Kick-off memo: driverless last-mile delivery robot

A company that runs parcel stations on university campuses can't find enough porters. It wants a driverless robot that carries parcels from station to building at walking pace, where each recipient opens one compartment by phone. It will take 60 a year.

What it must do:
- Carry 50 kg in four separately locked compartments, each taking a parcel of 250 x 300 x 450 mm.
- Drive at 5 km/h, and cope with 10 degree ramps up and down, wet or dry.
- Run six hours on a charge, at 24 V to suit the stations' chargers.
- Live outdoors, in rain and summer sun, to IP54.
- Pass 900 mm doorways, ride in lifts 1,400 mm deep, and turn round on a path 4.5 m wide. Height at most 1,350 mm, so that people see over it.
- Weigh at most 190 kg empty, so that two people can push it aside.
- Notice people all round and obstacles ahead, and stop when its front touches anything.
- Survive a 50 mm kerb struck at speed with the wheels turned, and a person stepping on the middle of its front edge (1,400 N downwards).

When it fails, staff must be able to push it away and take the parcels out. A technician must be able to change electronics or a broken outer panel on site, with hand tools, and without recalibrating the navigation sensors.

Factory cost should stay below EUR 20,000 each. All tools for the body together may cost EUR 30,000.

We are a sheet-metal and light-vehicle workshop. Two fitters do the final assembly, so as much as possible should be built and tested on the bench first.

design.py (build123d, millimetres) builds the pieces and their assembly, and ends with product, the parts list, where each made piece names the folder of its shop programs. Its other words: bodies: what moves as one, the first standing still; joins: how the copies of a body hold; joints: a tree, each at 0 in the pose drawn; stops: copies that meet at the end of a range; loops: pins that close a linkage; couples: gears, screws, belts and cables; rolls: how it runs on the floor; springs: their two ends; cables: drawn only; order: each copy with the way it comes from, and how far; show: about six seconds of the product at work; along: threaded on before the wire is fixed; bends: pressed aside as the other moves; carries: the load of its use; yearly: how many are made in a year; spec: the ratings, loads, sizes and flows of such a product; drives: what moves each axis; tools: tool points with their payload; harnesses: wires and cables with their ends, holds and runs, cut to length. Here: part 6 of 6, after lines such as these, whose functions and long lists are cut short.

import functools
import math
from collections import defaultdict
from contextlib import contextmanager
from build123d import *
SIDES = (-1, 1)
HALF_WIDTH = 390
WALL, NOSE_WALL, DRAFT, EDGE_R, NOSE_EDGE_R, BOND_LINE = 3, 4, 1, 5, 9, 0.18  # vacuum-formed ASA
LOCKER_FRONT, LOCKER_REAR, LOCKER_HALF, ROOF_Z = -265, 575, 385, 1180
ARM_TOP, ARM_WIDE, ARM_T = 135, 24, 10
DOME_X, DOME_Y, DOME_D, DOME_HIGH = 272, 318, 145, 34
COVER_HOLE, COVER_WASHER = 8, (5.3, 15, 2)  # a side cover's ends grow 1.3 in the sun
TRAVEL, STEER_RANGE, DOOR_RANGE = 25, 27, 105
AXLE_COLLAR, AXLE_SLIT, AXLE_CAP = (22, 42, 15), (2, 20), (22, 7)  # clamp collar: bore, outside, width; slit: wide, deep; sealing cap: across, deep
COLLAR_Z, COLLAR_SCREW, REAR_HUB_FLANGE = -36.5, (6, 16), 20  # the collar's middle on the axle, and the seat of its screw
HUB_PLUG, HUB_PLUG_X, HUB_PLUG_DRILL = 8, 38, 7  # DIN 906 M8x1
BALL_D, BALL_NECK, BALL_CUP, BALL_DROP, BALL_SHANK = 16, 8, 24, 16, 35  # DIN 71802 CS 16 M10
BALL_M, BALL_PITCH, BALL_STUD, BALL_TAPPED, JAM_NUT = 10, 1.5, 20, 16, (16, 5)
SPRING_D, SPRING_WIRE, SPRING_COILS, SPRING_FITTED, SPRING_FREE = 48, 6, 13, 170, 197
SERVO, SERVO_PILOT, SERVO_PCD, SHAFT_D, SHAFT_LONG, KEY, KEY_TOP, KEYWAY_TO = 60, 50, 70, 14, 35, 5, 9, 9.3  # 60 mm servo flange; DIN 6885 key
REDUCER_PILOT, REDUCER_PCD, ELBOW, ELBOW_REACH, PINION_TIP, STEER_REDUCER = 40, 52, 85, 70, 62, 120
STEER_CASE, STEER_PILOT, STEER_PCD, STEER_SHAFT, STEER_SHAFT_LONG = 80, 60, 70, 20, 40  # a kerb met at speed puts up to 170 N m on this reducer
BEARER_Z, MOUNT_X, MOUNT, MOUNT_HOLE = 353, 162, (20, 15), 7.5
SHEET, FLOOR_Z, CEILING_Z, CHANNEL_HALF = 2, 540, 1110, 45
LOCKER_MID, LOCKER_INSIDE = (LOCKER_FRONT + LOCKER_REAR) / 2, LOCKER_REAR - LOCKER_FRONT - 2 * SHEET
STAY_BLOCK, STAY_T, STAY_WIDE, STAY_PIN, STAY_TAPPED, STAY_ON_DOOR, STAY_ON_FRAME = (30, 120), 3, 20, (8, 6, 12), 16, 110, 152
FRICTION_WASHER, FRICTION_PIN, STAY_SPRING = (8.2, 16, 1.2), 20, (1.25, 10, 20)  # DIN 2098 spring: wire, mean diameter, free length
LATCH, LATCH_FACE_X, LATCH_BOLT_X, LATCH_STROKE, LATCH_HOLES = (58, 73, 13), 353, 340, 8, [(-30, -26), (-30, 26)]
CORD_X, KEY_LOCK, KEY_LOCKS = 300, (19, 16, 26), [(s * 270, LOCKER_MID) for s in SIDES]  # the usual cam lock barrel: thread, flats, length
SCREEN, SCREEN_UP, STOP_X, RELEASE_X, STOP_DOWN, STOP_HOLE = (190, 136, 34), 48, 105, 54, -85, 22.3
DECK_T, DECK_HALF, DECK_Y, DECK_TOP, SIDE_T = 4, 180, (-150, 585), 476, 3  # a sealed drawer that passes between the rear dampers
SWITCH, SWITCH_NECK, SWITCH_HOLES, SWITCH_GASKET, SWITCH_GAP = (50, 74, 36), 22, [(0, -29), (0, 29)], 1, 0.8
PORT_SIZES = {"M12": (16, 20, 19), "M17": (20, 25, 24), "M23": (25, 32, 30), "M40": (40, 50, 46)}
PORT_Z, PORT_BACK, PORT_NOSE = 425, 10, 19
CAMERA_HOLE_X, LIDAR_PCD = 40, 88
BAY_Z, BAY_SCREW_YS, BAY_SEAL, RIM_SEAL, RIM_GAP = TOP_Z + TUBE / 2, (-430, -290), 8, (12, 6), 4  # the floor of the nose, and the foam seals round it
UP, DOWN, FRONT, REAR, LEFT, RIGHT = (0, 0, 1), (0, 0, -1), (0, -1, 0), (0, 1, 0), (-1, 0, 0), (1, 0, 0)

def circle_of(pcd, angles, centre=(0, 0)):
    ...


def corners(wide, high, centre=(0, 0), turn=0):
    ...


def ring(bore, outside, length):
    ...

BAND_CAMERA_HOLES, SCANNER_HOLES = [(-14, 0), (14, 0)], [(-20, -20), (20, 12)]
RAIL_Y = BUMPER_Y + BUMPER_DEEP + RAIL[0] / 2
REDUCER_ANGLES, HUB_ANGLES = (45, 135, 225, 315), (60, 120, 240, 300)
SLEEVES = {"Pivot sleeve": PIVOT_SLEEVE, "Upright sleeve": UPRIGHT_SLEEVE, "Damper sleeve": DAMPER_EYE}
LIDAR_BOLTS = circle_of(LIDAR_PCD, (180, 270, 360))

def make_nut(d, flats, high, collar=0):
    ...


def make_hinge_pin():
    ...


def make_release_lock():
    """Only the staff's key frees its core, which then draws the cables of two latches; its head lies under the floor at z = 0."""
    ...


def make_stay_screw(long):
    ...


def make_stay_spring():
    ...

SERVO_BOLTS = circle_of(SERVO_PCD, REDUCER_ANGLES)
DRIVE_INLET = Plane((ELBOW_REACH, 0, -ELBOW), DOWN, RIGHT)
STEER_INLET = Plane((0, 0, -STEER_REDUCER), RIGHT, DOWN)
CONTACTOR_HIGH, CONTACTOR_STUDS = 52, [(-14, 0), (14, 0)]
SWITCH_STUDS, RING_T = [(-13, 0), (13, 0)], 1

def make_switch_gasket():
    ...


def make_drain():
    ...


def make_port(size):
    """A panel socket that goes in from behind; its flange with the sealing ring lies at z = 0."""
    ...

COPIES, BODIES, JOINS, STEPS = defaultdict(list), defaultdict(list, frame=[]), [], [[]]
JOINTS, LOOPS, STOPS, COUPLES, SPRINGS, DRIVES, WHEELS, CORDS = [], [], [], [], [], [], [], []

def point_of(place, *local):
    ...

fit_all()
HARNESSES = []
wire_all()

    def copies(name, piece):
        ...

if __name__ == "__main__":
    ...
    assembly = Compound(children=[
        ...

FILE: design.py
        *copies("Cover washer", ring(*COVER_WASHER)),  # Cover washer
        *copies("End washer", ring(6.4, 28, 2)),  # End washer
        *copies("Stay screw", make_stay_screw(STAY_PIN[1])),  # Stay screw
        *copies("Long stay screw", make_stay_screw(FRICTION_PIN)),  # Long stay screw
        *copies("Friction washer", ring(*FRICTION_WASHER)),  # Friction washer
        *copies("Stay spring", make_stay_spring()),  # Stay spring
        *copies("Hinge pin", make_hinge_pin()),  # Hinge pin
        *copies("Release lock", make_release_lock()),  # Release lock
        *copies("Release lock nut", make_nut(KEY_LOCK[0], 24, 4)),  # Release lock nut
        *copies("Nose spacer", ring(5.3, 15, RIM_GAP + WALL)),  # Nose spacer
        *copies("Switch gasket", make_switch_gasket()),  # Switch gasket
        *copies("Drain", make_drain()),  # Drain
        *copies("Socket M12 8", make_port("M12")),  # Socket M12 8
        *copies("Socket M12 4", make_port("M12")),  # Socket M12 4
        *copies("Socket M12 12", make_port("M12")),  # Socket M12 12
        *copies("Socket M17 6", make_port("M17")),  # Socket M17 6
        *copies("Socket M17 12", make_port("M17")),  # Socket M17 12
        *copies("Socket M23 16", make_port("M23")),  # Socket M23 16
        *copies("Socket M23 6", make_port("M23")),  # Socket M23 6
        *copies("Socket M23 8", make_port("M23")),  # Socket M23 8
        *copies("Socket M40 8", make_port("M40")),  # Socket M40 8
        *copies("Socket nut M12", make_nut(*PORT_SIZES["M12"][::2], 4)),  # Socket nut M12
        *copies("Socket nut M17", make_nut(*PORT_SIZES["M17"][::2], 4)),  # Socket nut M17
        *copies("Socket nut M23", make_nut(*PORT_SIZES["M23"][::2], 4)),  # Socket nut M23
        *copies("Socket nut M40", make_nut(*PORT_SIZES["M40"][::2], 4)),  # Socket nut M40
    ])


# ---------------------------------------------------------------- the product
def made(material, finish, *names):
    return {name: {"folder": name.lower().replace(" ", "_"), "material": material, "finish": finish} for name in names}


def male(d, pitch, z0, z1):
    return {"male": True, "d": d, "pitch": pitch, "from": (0, 0, z0), "to": (0, 0, z1)}


def tapped(spots, d, pitch, z0, z1, place=Location()):
    return [{"male": False, "d": d, "pitch": pitch, "from": point_of(place, *spot, z0), "to": point_of(place, *spot, z1)} for spot in spots]


def studs(spots, z0, z1):
    return [thread | {"male": True} for thread in tapped(spots, 6, 1, z0, z1)]


def reducer_threads(inlet, pcd, bolt, pitch):
    return tapped(circle_of(pcd, REDUCER_ANGLES), bolt, pitch, 0, -12) + tapped(SERVO_BOLTS, 5, 0.8, 0, -12, inlet.location)


STEEL, STRONG_STEEL, SHAFT_STEEL, BAR_ALLOY, SHEET_ALLOY = "mild steel S235", "structural steel S355", "steel C45", "aluminium 6061-T6", "aluminium 5052-H32"
PURPLE, YELLOW, GREY, BLACK_COAT, ZINC, BARE, ANODISED = "#8683dc paint", "#f8c31c paint", "#a0aab1 paint", "black paint", "zinc steel", "aluminium", "black anodised aluminium"
WHEEL = "wheel 300x70, foam-filled tyre on an aluminium rim"
DAMPER = f"coil-over damper, 50 stroke, rubber bump stop; spring 13 N/mm, wire {SPRING_WIRE}, {SPRING_COILS} coils, free length {SPRING_FREE}"
BALL_JOINT = f"angle ball joint DIN 71802 CS {BALL_D} M{BALL_M} with sealing boot, stud of 42CrMo4 quenched and tempered to yield at 750 MPa or more"
LEFT_BALL_JOINT = f"{BALL_JOINT}, left-hand thread in the socket"
BALL_THREAD = {"male": False, "d": BALL_M, "pitch": BALL_PITCH, "from": (BALL_SHANK, 0, 0), "to": (BALL_SHANK - BALL_TAPPED, 0, 0)}
DRIVE_SERVO = "servo motor 60 mm, 24 V 400 W, 3000 rpm, 1.27 N m, with encoder and 2 N m spring brake"
STEERING_SERVO = "servo motor 60 mm, 24 V 200 W, 3000 rpm, 0.64 N m, with multi-turn absolute encoder"
DRIVE_GEAR = "right-angle planetary reducer 60, 30:1, 40 N m"
STEERING_GEAR = "planetary reducer 80, 100:1, 120 N m, 240 N m in a shock"
LOCK = "solenoid cabinet latch 12 V, with push-out spring, door switch and manual release"

product = {
    "name": "Last-mile parcel robot",
    "yearly": 60,
    "pieces": {
        **made("ASA", PURPLE, "Nose", "Visor", "Oval insert", "Wide bezel", "Small bezel", "Sensor band", "Sonar pod", "Lower panel", "Left cover", "Right cover", "Rear cover"),
        **made("ASA", YELLOW, "Skirt", "Sill", "Rear skirt"),
        **made("ASA", "black plastic", "Nose flange", "Lens collar"),
        **made("ABS", "black plastic", "Arch liner", "Liner rim"),
        **made("acrylic", "clear", "Strip lens", "Running lens"),
        **made("acrylic", "#f7942e plastic", "Amber lens"),
        **made(STEEL, BLACK_COAT, "Side rail", "Top crossmember", "Low crossmember", "Tail crossmember", "Front spine", "Rear spine", "Battery rail", "Post", "Deck bearer", "Deck runner", "Bulkhead",
               "Steering shelf", "Bumper shelf", "Fascia strap", "Damper lug", "Arm lug", "Body pad", "Side stud", "Rear stud", "Battery tray"),
        **made(STEEL, ZINC, "Battery strap", "Bumper lug", "Bumper rod", "Left mast brace", "Right mast brace"),
        **made(STRONG_STEEL, BLACK_COAT, "Left arm", "Right arm", "Pivot tube", "Arm gusset"),
        **made(STRONG_STEEL, ZINC, "Steering arm", "Steering crank", "Bumper rail", "Bumper arm"),
        **made(SHAFT_STEEL, ZINC, "Knuckle", "Kingpin", "Hub spacer", "Tie rod", "Front axle", "Rear axle"),
        **made(BAR_ALLOY, BARE, "Wishbone", "Upright", "Front hub", "Rear hub", "Damper spacer", "Cover boss", "Nose boss", "Crown boss"),
        **made(SHEET_ALLOY, GREY, "Hood", "Locker floor", "Locker ceiling", "Door frame", "Channel wall", "Front divider", "Rear divider", "Console duct", "Door", "Door liner",
               "Latch plate"),
        **made(BAR_ALLOY, GREY, "Stay block"),
        **made(SHEET_ALLOY, "#1c2250 paint", "Fascia plate"),
        **made(SHEET_ALLOY, BLACK_COAT, "Console panel", "Bay floor"),
        **made(SHEET_ALLOY, BARE, "Belly pan", "Deck", "Left deck side", "Right deck side", "Deck lid", "Mast", "Stay bracket"),
        **made(SHEET_ALLOY, ANODISED, "Camera carrier", "Scanner bracket"),
        **made("stainless steel 304", "stainless steel", "Hinge bracket", "Door stay"),
        **made("foam", "black foam", "Rim seal", "Fan filter", "Scanner collar", "Wide lens seal", "Small lens seal", "Bay seal"),
        **made("FR4", "green", "Power board", "Controller board", "Node board"),
        **made("FR4", "white", "Left lamp board", "Right lamp board"),
        **made("stainless steel 303", "stainless steel", "Kingpin sleeve", *SLEEVES),
        "Cap screw M4x8": {"bought": "ISO4762 M4x8"},
        "Cap screw M4x10": {"bought": "ISO4762 M4x10"},
        "Cap screw M4x45": {"bought": "ISO4762 M4x45"},
        "Cap screw M5x10": {"bought": "ISO4762 M5x10"},
        "Cap screw M5x16": {"bought": "ISO4762 M5x16"},
        "Cap screw M6x10": {"bought": "ISO4762 M6x10"},
        "Cap screw M6x12": {"bought": "ISO4762 M6x12"},
        "Cap screw M6x16": {"bought": "ISO4762 M6x16"},
        "Cap screw M6x20": {"bought": "ISO4762 M6x20"},
        "Cap screw M8x16": {"bought": "ISO4762 M8x16"},
        "Cap screw M8x30": {"bought": "ISO4762 M8x30"},
        "Cap screw M8x35": {"bought": "ISO4762 M8x35"},
        "Cap screw M8x45": {"bought": "ISO4762 M8x45"},
        "Cap screw M8x110": {"bought": "ISO4762 M8x110"},
        "Cap screw M8x120": {"bought": "ISO4762 M8x120"},
        "Button screw M3x6": {"bought": "ISO7380 M3x6", "finish": "stainless steel"},
        "Button screw M3x8": {"bought": "ISO7380 M3x8", "finish": "stainless steel"},
        # screws that the public can reach take the staff's pin-hex key; the pin isn't drawn
        **{f"Button screw {size}": {"bought": f"ISO7380 {size} pin-hex", "finish": "stainless steel"} for size in ("M4x8", "M4x12", "M5x8", "M5x12", "M5x20", "M8x16")},
        "Tapping screw 4.2x13": {"bought": "TAPPING 4.2x13"},
        "Lock nut M6": {"bought": "ISO7040 M6"},
        "Lock nut M8": {"bought": "ISO7040 M8"},
        "Lock nut M10": {"bought": "ISO7040 M10"},
        "Lock nut M12": {"bought": "ISO7040 M12"},
        "Jam nut M10": {"bought": "ISO4035 M10"},
        "Left-hand nut M10": {"bought": "thin nut DIN 439 M10, left-hand", "material": STEEL, "finish": ZINC, "threads": [tapped([(0, 0)], BALL_M, BALL_PITCH, 0, JAM_NUT[1])[0] | {"left": True}]},
        "Thin nut M10": {"bought": "ISO4035 M10x0.75"},
        "Thin nut M16": {"bought": "ISO4035 M16x1.5"},
        "Thin nut M20": {"bought": "ISO4035 M20x1.5"},
        "Button nut": {"bought": "fixing nut M22x1.5 for panel buttons", "finish": "black plastic", "grams": 3, "threads": tapped([(0, 0)], 22, 1.5, 0, 6)},
        "Axle nut": {"bought": "self-locking slotted nut GUK M25x1.5", "finish": ZINC, "grams": 38, "threads": tapped([(0, 0)], 25, 1.5, 0, 9)},
        "Axle collar": {"bought": "one-piece clamp collar 22x42x15 for an M6 screw", "material": SHAFT_STEEL, "finish": "blackened steel",
                        "threads": [{"male": False, "d": 6, "pitch": 1, "from": (-AXLE_SLIT[0] / 2, COLLAR_SCREW[1], 0), "to": (-13, COLLAR_SCREW[1], 0)}]},
        "Axle cap": {"bought": "rubber-covered sealing end cap VK 22x7", "material": "rubber NBR", "finish": "black rubber", "grams": 5},
        "Hub plug": {"bought": "taper screw plug DIN 906 M8x1", "material": "stainless steel 304", "finish": "stainless steel", "threads": [male(HUB_PLUG, 1, 0, -HUB_PLUG)]},
        "Washer M12": {"bought": "ISO7089 M12"},
        "Washer M8": {"bought": "ISO7089 M8"},
        "Pivot shim": {"bought": "shim washer 8.2x20x0.5, from a set of 0.1 to 1", "material": "stainless steel 304", "finish": "stainless steel"},
        "Clinch nut M4": {"bought": "CLINCH M4"},
        "Clinch nut M5": {"bought": "CLINCH M5"},
        "Clinch nut M6": {"bought": "CLINCH M6"},
        "Standoff M3x12": {"bought": "STANDOFF M3x12"},
        "Rivet 4x3.5": {"bought": "RIVET 4x3.5"},
        "Rivet 4x4.5": {"bought": "RIVET 4x4.5"},
        "Bearing 6205 inner": {"bought": "BEARING 6205"},
        "Bearing 6205 outer": {"bought": "BEARING 6205"},
        "Shaft seal": {"bought": "radial shaft seal DIN 3760 A 32x52x7", "material": "rubber NBR", "finish": "black rubber"},
        "Pivot bush": {"bought": "flanged plain bearing 12x14x12", "material": "PA6", "finish": "dark grey plastic"},
        "Kingpin bush": {"bought": "flanged plain bearing 20x23x16.5, fibre-filled and self-lubricating, 80 MPa", "material": "PA6-GF30", "finish": "dark grey plastic"},
        "Hinge bush": {"bought": "flanged plain bearing 6x8x4", "material": "PA6", "finish": "dark grey plastic"},
        "Locker grommet": {"bought": "slit grommet for a 16 mm hole, 10 mm bore", "material": "rubber EPDM", "finish": "black rubber"},
        "Floor grommet": {"bought": "grommet for a 40 mm hole", "material": "rubber EPDM", "finish": "black rubber"},
        "Fascia grommet": {"bought": "slit sealing grommet for a 20 mm hole and a 5 mm cable", "material": "rubber EPDM", "finish": "black rubber"},
        "Bay grommet": {"bought": "slit sealing grommet for a 20 mm hole in 2 mm sheet and a cable of 4 to 7 mm", "material": "rubber EPDM", "finish": "black rubber"},
        "Tie mount": {"bought": "self-adhesive cable tie mount 19x19", "material": "PA6", "finish": "black plastic"},
        "Roof seal": {"bought": "EPDM sponge edge seal 12x14, self-adhesive, 832 long", "material": "foam", "finish": "black rubber"},
        "Rubber mount": {"bought": "anti-vibration mount 20x15, M6 male and female", "finish": "black rubber", "grams": 18, "threads": [male(6, 1, 0, -8), *tapped([(0, 0)], 6, 1, MOUNT[1], MOUNT[1] - 8)]},
        "Tyre": {"bought": WHEEL, "finish": "black rubber", "grams": 1900, "material": "rubber NR"},
        "Rim": {"bought": WHEEL, "finish": BARE, "grams": 1050},
        "Damper body": {"bought": DAMPER, "finish": ANODISED, "grams": 330},
        "Damper rod": {"bought": DAMPER, "finish": "chrome", "grams": 230},
        "Damper spring": {"bought": DAMPER, "finish": "red paint", "grams": 430, "material": "spring steel"},
        "Ball socket": {"bought": BALL_JOINT, "finish": ZINC, "grams": 62, "threads": [BALL_THREAD]},
        "Ball stud": {"bought": BALL_JOINT, "material": "alloy steel 42CrMo4", "finish": ZINC, "grams": 38, "threads": [male(BALL_M, BALL_PITCH, BALL_DROP, BALL_DROP + BALL_STUD)]},
        "Left-hand ball socket": {"bought": LEFT_BALL_JOINT, "finish": ZINC, "grams": 62, "threads": [BALL_THREAD | {"left": True}]},
        "Left-hand ball stud": {"bought": LEFT_BALL_JOINT, "material": "alloy steel 42CrMo4", "finish": ZINC, "grams": 38, "threads": [male(BALL_M, BALL_PITCH, BALL_DROP, BALL_DROP + BALL_STUD)]},
        "Drive motor": {"bought": DRIVE_SERVO, "finish": "black paint", "grams": 1400},
        "Drive rotor": {"bought": DRIVE_SERVO, "finish": "steel", "grams": 450},
        "Drive reducer": {"bought": DRIVE_GEAR, "finish": BARE, "grams": 1400, "threads": reducer_threads(DRIVE_INLET, REDUCER_PCD, 5, 0.8)},
        "Drive reducer output": {"bought": DRIVE_GEAR, "finish": "steel", "grams": 300, "threads": tapped([(0, 0)], 5, 0.8, SHAFT_LONG, SHAFT_LONG - 12.5)},
        "Drive reducer input": {"bought": DRIVE_GEAR, "finish": "steel", "grams": 70},
        "Steering motor": {"bought": STEERING_SERVO, "finish": "black paint", "grams": 750},
        "Steering rotor": {"bought": STEERING_SERVO, "finish": "steel", "grams": 250},
        "Steering reducer": {"bought": STEERING_GEAR, "finish": BARE, "grams": 2100, "threads": reducer_threads(STEER_INLET, STEER_PCD, 6, 1)},
        "Steering reducer output": {"bought": STEERING_GEAR, "finish": "steel", "grams": 600, "threads": tapped([(0, 0)], 6, 1, STEER_SHAFT_LONG, STEER_SHAFT_LONG - 15)},
        "Steering reducer input": {"bought": STEERING_GEAR, "finish": "steel", "grams": 70},
        "Battery": {"bought": "LiFePO4 battery pack 25.6 V 60 Ah, IP67, with BMS protection, thermistors, a gauge on CAN, a 60 A main fuse, and a charge port with a 20 A fuse that only a charger's pilot switches on", "finish": "dark blue plastic", "grams": 15000},
        "Standby battery": {"bought": "NiMH standby pack 24 V 0.6 Ah, with a trickle charger for 12 V and a 2 A fuse", "finish": "dark blue plastic", "grams": 300},
        "Servo drive": {"bought": "servo drive 24 V, 20 A, 60 A peak, CANopen, with 12 V logic supply, safe torque off input, forward limit input, brake output and forced brake release input", "finish": ANODISED, "grams": 480},
        "Converter": {"bought": "DC-DC converter 24 V to 12 V, 15 A, 180 W, potted", "finish": BARE, "grams": 300},
        "Computer": {"bought": "computer with GPU in a finned case, 24 V 60 W, with CAN terminator and a 12 V fan outlet", "finish": ANODISED, "grams": 2400},
        "Router": {"bought": "gigabit router with LTE, WLAN and two powered ports, 12 V 6 W", "finish": "dark grey paint", "grams": 300},
        "Satellite receiver": {"bought": "dual-antenna RTK receiver, USB, 5 V 2 W", "finish": "blue paint", "grams": 250},
        "Inertial unit": {"bought": "inertial measuring unit, USB, 5 V 0.5 W", "finish": "orange paint", "grams": 55},
        "Contactor": {"bought": "sealed DC contactor 100 A, coil 12 V 4 W, with a mirror contact, M6 studs", "finish": "black plastic", "grams": 220, "threads": studs(CONTACTOR_STUDS, CONTACTOR_HIGH, CONTACTOR_HIGH + 12)},
        "Main switch": {"bought": "key-operated battery isolator switch 100 A, 48 V DC, IP67, M6 studs", "finish": "black plastic", "grams": 170, "threads": tapped(SWITCH_HOLES, 5, 0.8, 0, -10) + studs(SWITCH_STUDS, -SWITCH[2], -SWITCH[2] - 12)},
        "Charge socket": {"bought": "charge socket, 2 poles and pilot, 25 A, IP67, M20", "finish": "black plastic", "grams": 35, "threads": [male(20, 1.5, 0, -18)]},
        "Fan": {"bought": "fan 80x25, 12 V 5 W, IP55, 30 l/s free, 120 Pa", "finish": "black plastic", "grams": 85},
        "Fan guard": {"bought": "filter holder with finger guard for an 80 mm fan", "material": "PC-ABS", "finish": "black plastic"},
        "Lidar": {"bought": "16-line lidar, 109 x 81, Ethernet with 12 V 9 W on the spare pairs", "finish": "#0c4650 plastic", "grams": 870, "threads": tapped(LIDAR_BOLTS, 4, 0.7, 0, 8)},
        "Scanner": {"bought": "single-line laser scanner 50x50x70, Ethernet with 12 V 4 W on the spare pairs", "finish": "black plastic", "grams": 130, "threads": tapped(SCANNER_HOLES, 3, 0.5, 0, 8)},
        "Upper camera": {"bought": "stereo camera, C-mount lenses, sealed, USB 5 V 2 W", "finish": "black plastic", "grams": 190, "threads": tapped([(s * CAMERA_HOLE_X, 0) for s in SIDES], 4, 0.7, 0, 8)},
        "Lower camera": {"bought": "stereo camera, M12 lenses, sealed, USB 5 V 2 W", "finish": "black plastic", "grams": 190, "threads": tapped([(s * CAMERA_HOLE_X, 0) for s in SIDES], 4, 0.7, 0, 8)},
        "Band camera": {"bought": "wide-angle camera, sealed, USB 5 V 1 W", "finish": "black plastic", "grams": 70, "threads": tapped(BAND_CAMERA_HOLES, 3, 0.5, 0, 8)},
        "Twin sonar": {"bought": "twin ultrasonic sensor, waterproof, 5 V 0.1 W", "finish": "black plastic", "grams": 35},
        "Sonar tape": {"bought": "die-cut double-sided acrylic foam tape 78x30x1.1 of the twin sensor", "material": "foam", "finish": "black foam"},
        "Sonar probe": {"bought": "ultrasonic probe 19 mm in a rubber sleeve, 5 V 0.1 W", "finish": "black plastic", "grams": 12, "material": "rubber EPDM"},
        "Breather": {"bought": "snap-in membrane vent 5 mm, rubber body", "finish": "black plastic", "grams": 1, "material": "rubber EPDM"},
        "Nose breather": {"bought": "snap-in membrane vent 5 mm for a 4 mm wall, rubber body", "finish": "black plastic", "grams": 1, "material": "rubber EPDM"},
        "Satellite antenna": {"bought": "GNSS roof antenna 145 mm with sealing ring and SMA socket, M16 stud", "finish": "white plastic", "grams": 330, "threads": [male(16, 1.5, 0, -16)]},
        "Mobile antenna": {"bought": "LTE button antenna with sealing ring and lead, M10 stud", "finish": "white plastic", "grams": 20, "threads": [male(10, 0.75, 0, -16)]},
        "WLAN antenna": {"bought": "WLAN button antenna with sealing ring and lead, M10 stud", "finish": "black plastic", "grams": 15, "threads": [male(10, 0.75, 0, -16)]},
        "Light strip": {"bought": "LED strip, 60 diodes a metre, self-adhesive, 12 V 6 W", "finish": "#cfe6ff plastic", "grams": 25},
        "Tail lamp": {"bought": "sealed LED tail and turn lamp, 12 V 3 W", "finish": "red plastic", "grams": 90},
        "Bumper edge": {"bought": "safety edge 36x34 with end caps, normally closed, 760 long", "material": "rubber EPDM", "finish": "black rubber", "grams": 520},
        "Latch case": {"bought": LOCK, "finish": ZINC, "grams": 130, "threads": tapped(LATCH_HOLES, 4, 0.7, -LATCH[2] / 2, LATCH[2] / 2)},
        "Latch bolt": {"bought": LOCK, "finish": "stainless steel", "grams": 5},
        "Striker": {"bought": "striker eye for a cabinet latch", "finish": "stainless steel", "grams": 14},
        "Door pull": {"bought": "snap-in flush pull 48x98 for 1.5 mm sheet", "material": "PA6", "finish": "black plastic"},
        "Screen": {"bought": "8 inch touch terminal with CAN and its terminator, 12 V 8 W", "finish": "black glass", "grams": 750, "threads": tapped(corners(SCREEN[0] + 14, SCREEN[1] - 20), 3, 0.5, 0, 6)},
        "Stop button": {"bought": "emergency stop switch 22 mm, three positively opening contacts, 24 V 3 A", "finish": "red plastic", "grams": 55, "threads": [male(22, 1.5, 0, -14)]},
        "Release button": {"bought": "key switch 22 mm with spring return, IP67, one closing and two opening contacts, 24 V 3 A", "finish": "chrome", "grams": 70, "threads": [male(22, 1.5, 0, -14)]},
        "Speaker": {"bought": "waterproof speaker 57 mm, 8 ohm 2 W", "finish": "black plastic", "grams": 50},
        "Lid seal": {"bought": "self-adhesive EPDM sponge seal strip 14x6, 2200 long", "material": "foam", "finish": "black rubber"},
        "Console seal": {"bought": "self-adhesive EPDM sponge seal strip 7x3, 1160 long", "material": "foam", "finish": "black rubber"},
        "Lidar seal": {"bought": "self-adhesive EPDM sponge seal strip 4x6, 420 long", "material": "foam", "finish": "black rubber"},
        "Battery pad": {"bought": "self-adhesive EPDM sponge strip 50x6, 380 long", "material": "foam", "finish": "black rubber"},
        "Console spacer": {"bought": "self-adhesive spacer washer 5.3x9x2", "material": "PA6", "finish": "black plastic"},
        "Cover washer": {"bought": "thick washer DIN 7349, 5.3x15x2", "material": "stainless steel 304", "finish": "stainless steel"},
        "End washer": {"bought": "shaft end washer 6.4x28x2", "material": "stainless steel 304", "finish": "stainless steel"},
        "Stay screw": {"bought": "low-head shoulder screw 8x6 with a 12 long M6 end, hardened", "material": "alloy steel 42CrMo4", "finish": ZINC, "threads": [male(6, 1, -STAY_PIN[1], -sum(STAY_PIN[1:]))]},
        "Long stay screw": {"bought": "low-head shoulder screw 8x20 with a 12 long M6 end, hardened", "material": "alloy steel 42CrMo4", "finish": ZINC, "threads": [male(6, 1, -FRICTION_PIN, -FRICTION_PIN - STAY_PIN[2])]},
        "Friction washer": {"bought": "friction washer 8.2x16x1.2", "material": "PA6", "finish": "black plastic"},
        "Stay spring": {"bought": "compression spring DIN 2098, 6.1 N/mm, wire {}, mean diameter {}, 3.5 active coils, free length {}".format(*STAY_SPRING), "material": "stainless spring steel 301", "finish": "stainless steel"},
        "Hinge pin": {"bought": "self-clinching pilot pin 6x12, hardened", "material": "stainless steel 420", "finish": "stainless steel"},
        "Door seal": {"bought": "self-adhesive EPDM lip seal 12x7, 55 Shore A, 0.007 N/mm at 1.5 mm, 1730 long with vulcanised corners", "material": "rubber EPDM", "finish": "black rubber"},
        "Seam bead": {"bought": "neutral silicone seam sealant, a 4 mm fillet 835 long", "material": "silicone", "finish": "grey rubber"},
        "Release lock": {"bought": "keyed cable release lock M19x1, 16 across its flats, with two Bowden cables", "finish": "chrome", "grams": 80, "threads": [male(KEY_LOCK[0], 1, 0, -KEY_LOCK[2])]},
        "Release lock nut": {"bought": "fixing nut M19x1 for cam locks", "finish": ZINC, "grams": 7, "threads": tapped([(0, 0)], KEY_LOCK[0], 1, 0, 4)},
        "Nose spacer": {"bought": "spacer 5.3x15x7", "material": BAR_ALLOY, "finish": BARE},
        "Switch gasket": {"bought": "self-adhesive flange gasket 50x74x1 of the battery isolator", "material": "rubber EPDM", "finish": "black rubber"},
        "Drain": {"bought": "breather drain M8 with a sintered disc, IP66", "finish": "chrome", "grams": 6, "threads": [male(8, 1.25, 0, -DECK_T)]},
        **{f"Socket {size} {poles}": {"bought": f"panel socket {size}, {poles} poles, IP67, with sealing ring and leads", "finish": "chrome", "grams": grams, "threads": [male(PORT_SIZES[size][0], 1.5, 0, PORT_NOSE)]}
           for size, grams, kinds in (("M12", 20, (4, 8, 12)), ("M17", 35, (6, 12)), ("M23", 65, (6, 8, 16)), ("M40", 190, (8,))) for poles in kinds},
        "Socket nut M12": {"bought": "panel nut for an M12 socket", "finish": "chrome", "grams": 4, "threads": tapped([(0, 0)], PORT_SIZES["M12"][0], 1.5, 0, 4)},
        "Socket nut M17": {"bought": "panel nut for an M17 socket", "finish": "chrome", "grams": 6, "threads": tapped([(0, 0)], PORT_SIZES["M17"][0], 1.5, 0, 4)},
        "Socket nut M23": {"bought": "panel nut for an M23 socket", "finish": "chrome", "grams": 9, "threads": tapped([(0, 0)], PORT_SIZES["M23"][0], 1.5, 0, 4)},
        "Socket nut M40": {"bought": "panel nut for an M40 socket", "finish": "chrome", "grams": 18, "threads": tapped([(0, 0)], PORT_SIZES["M40"][0], 1.5, 0, 4)},
    },
    "bodies": dict(BODIES),
    # MIG welds in steel, TIG stitches in the locker and doors, with sealant along the door frames; closed TIG seams on the drawer; methacrylate glue in the covers
    "joins": JOINS,
    "joints": JOINTS,
    "loops": LOOPS,
    "stops": STOPS,
    "couples": COUPLES,
    "bends": [[f"Door seal-{seal}", f"Door liner-{door}"] for door, seal in enumerate((2, 1, 3, 4), 1)],
    "springs": SPRINGS,
    "drives": DRIVES,
    "rolls": {"along": FRONT, "wheels": WHEELS},
    "tools": [{"on": "Locker floor-1", "at": (0, LOCKER_MID, FLOOR_Z), "payload_kg": 50}],
    "carries": [{"on": ["Locker floor-1"], "newtons": 500}],
    "cables": CORDS,
    "harnesses": HARNESSES,
    "order": STEPS[0],
    "show": [
        {"move": {"roll": 500}, "seconds": 1.2},
        {"move": {"roll": 800, "steering": STEER_RANGE}, "seconds": 0.8},
        {"move": {"roll": 1200, "steering": -STEER_RANGE}, "seconds": 1.3},
        {"move": {"roll": 1400, "steering": 0}, "seconds": 0.7},
        {"move": {"front right latch": LATCH_STROKE, "rear left latch": LATCH_STROKE}, "seconds": 0.2},
        {"move": {"front right door": 100, "rear left door": 100}, "seconds": 1.2},
        {"move": {"front right door": 0, "rear left door": 0}, "seconds": 1},
        {"move": {"front right latch": 0, "rear left latch": 0}, "seconds": 0.2},
    ],
    "spec": {"size": [2 * HALF_WIDTH, 1200, ROOF_Z + DOME_HIGH], "grams": 172000, "volts": 24, "ip": 54, "run_hours": 6,
             "loads": [{"on": "Bumper rail-1", "newtons": 1400, "way": DOWN, "at": (0, RAIL_Y, ARM_TOP)}]},
}
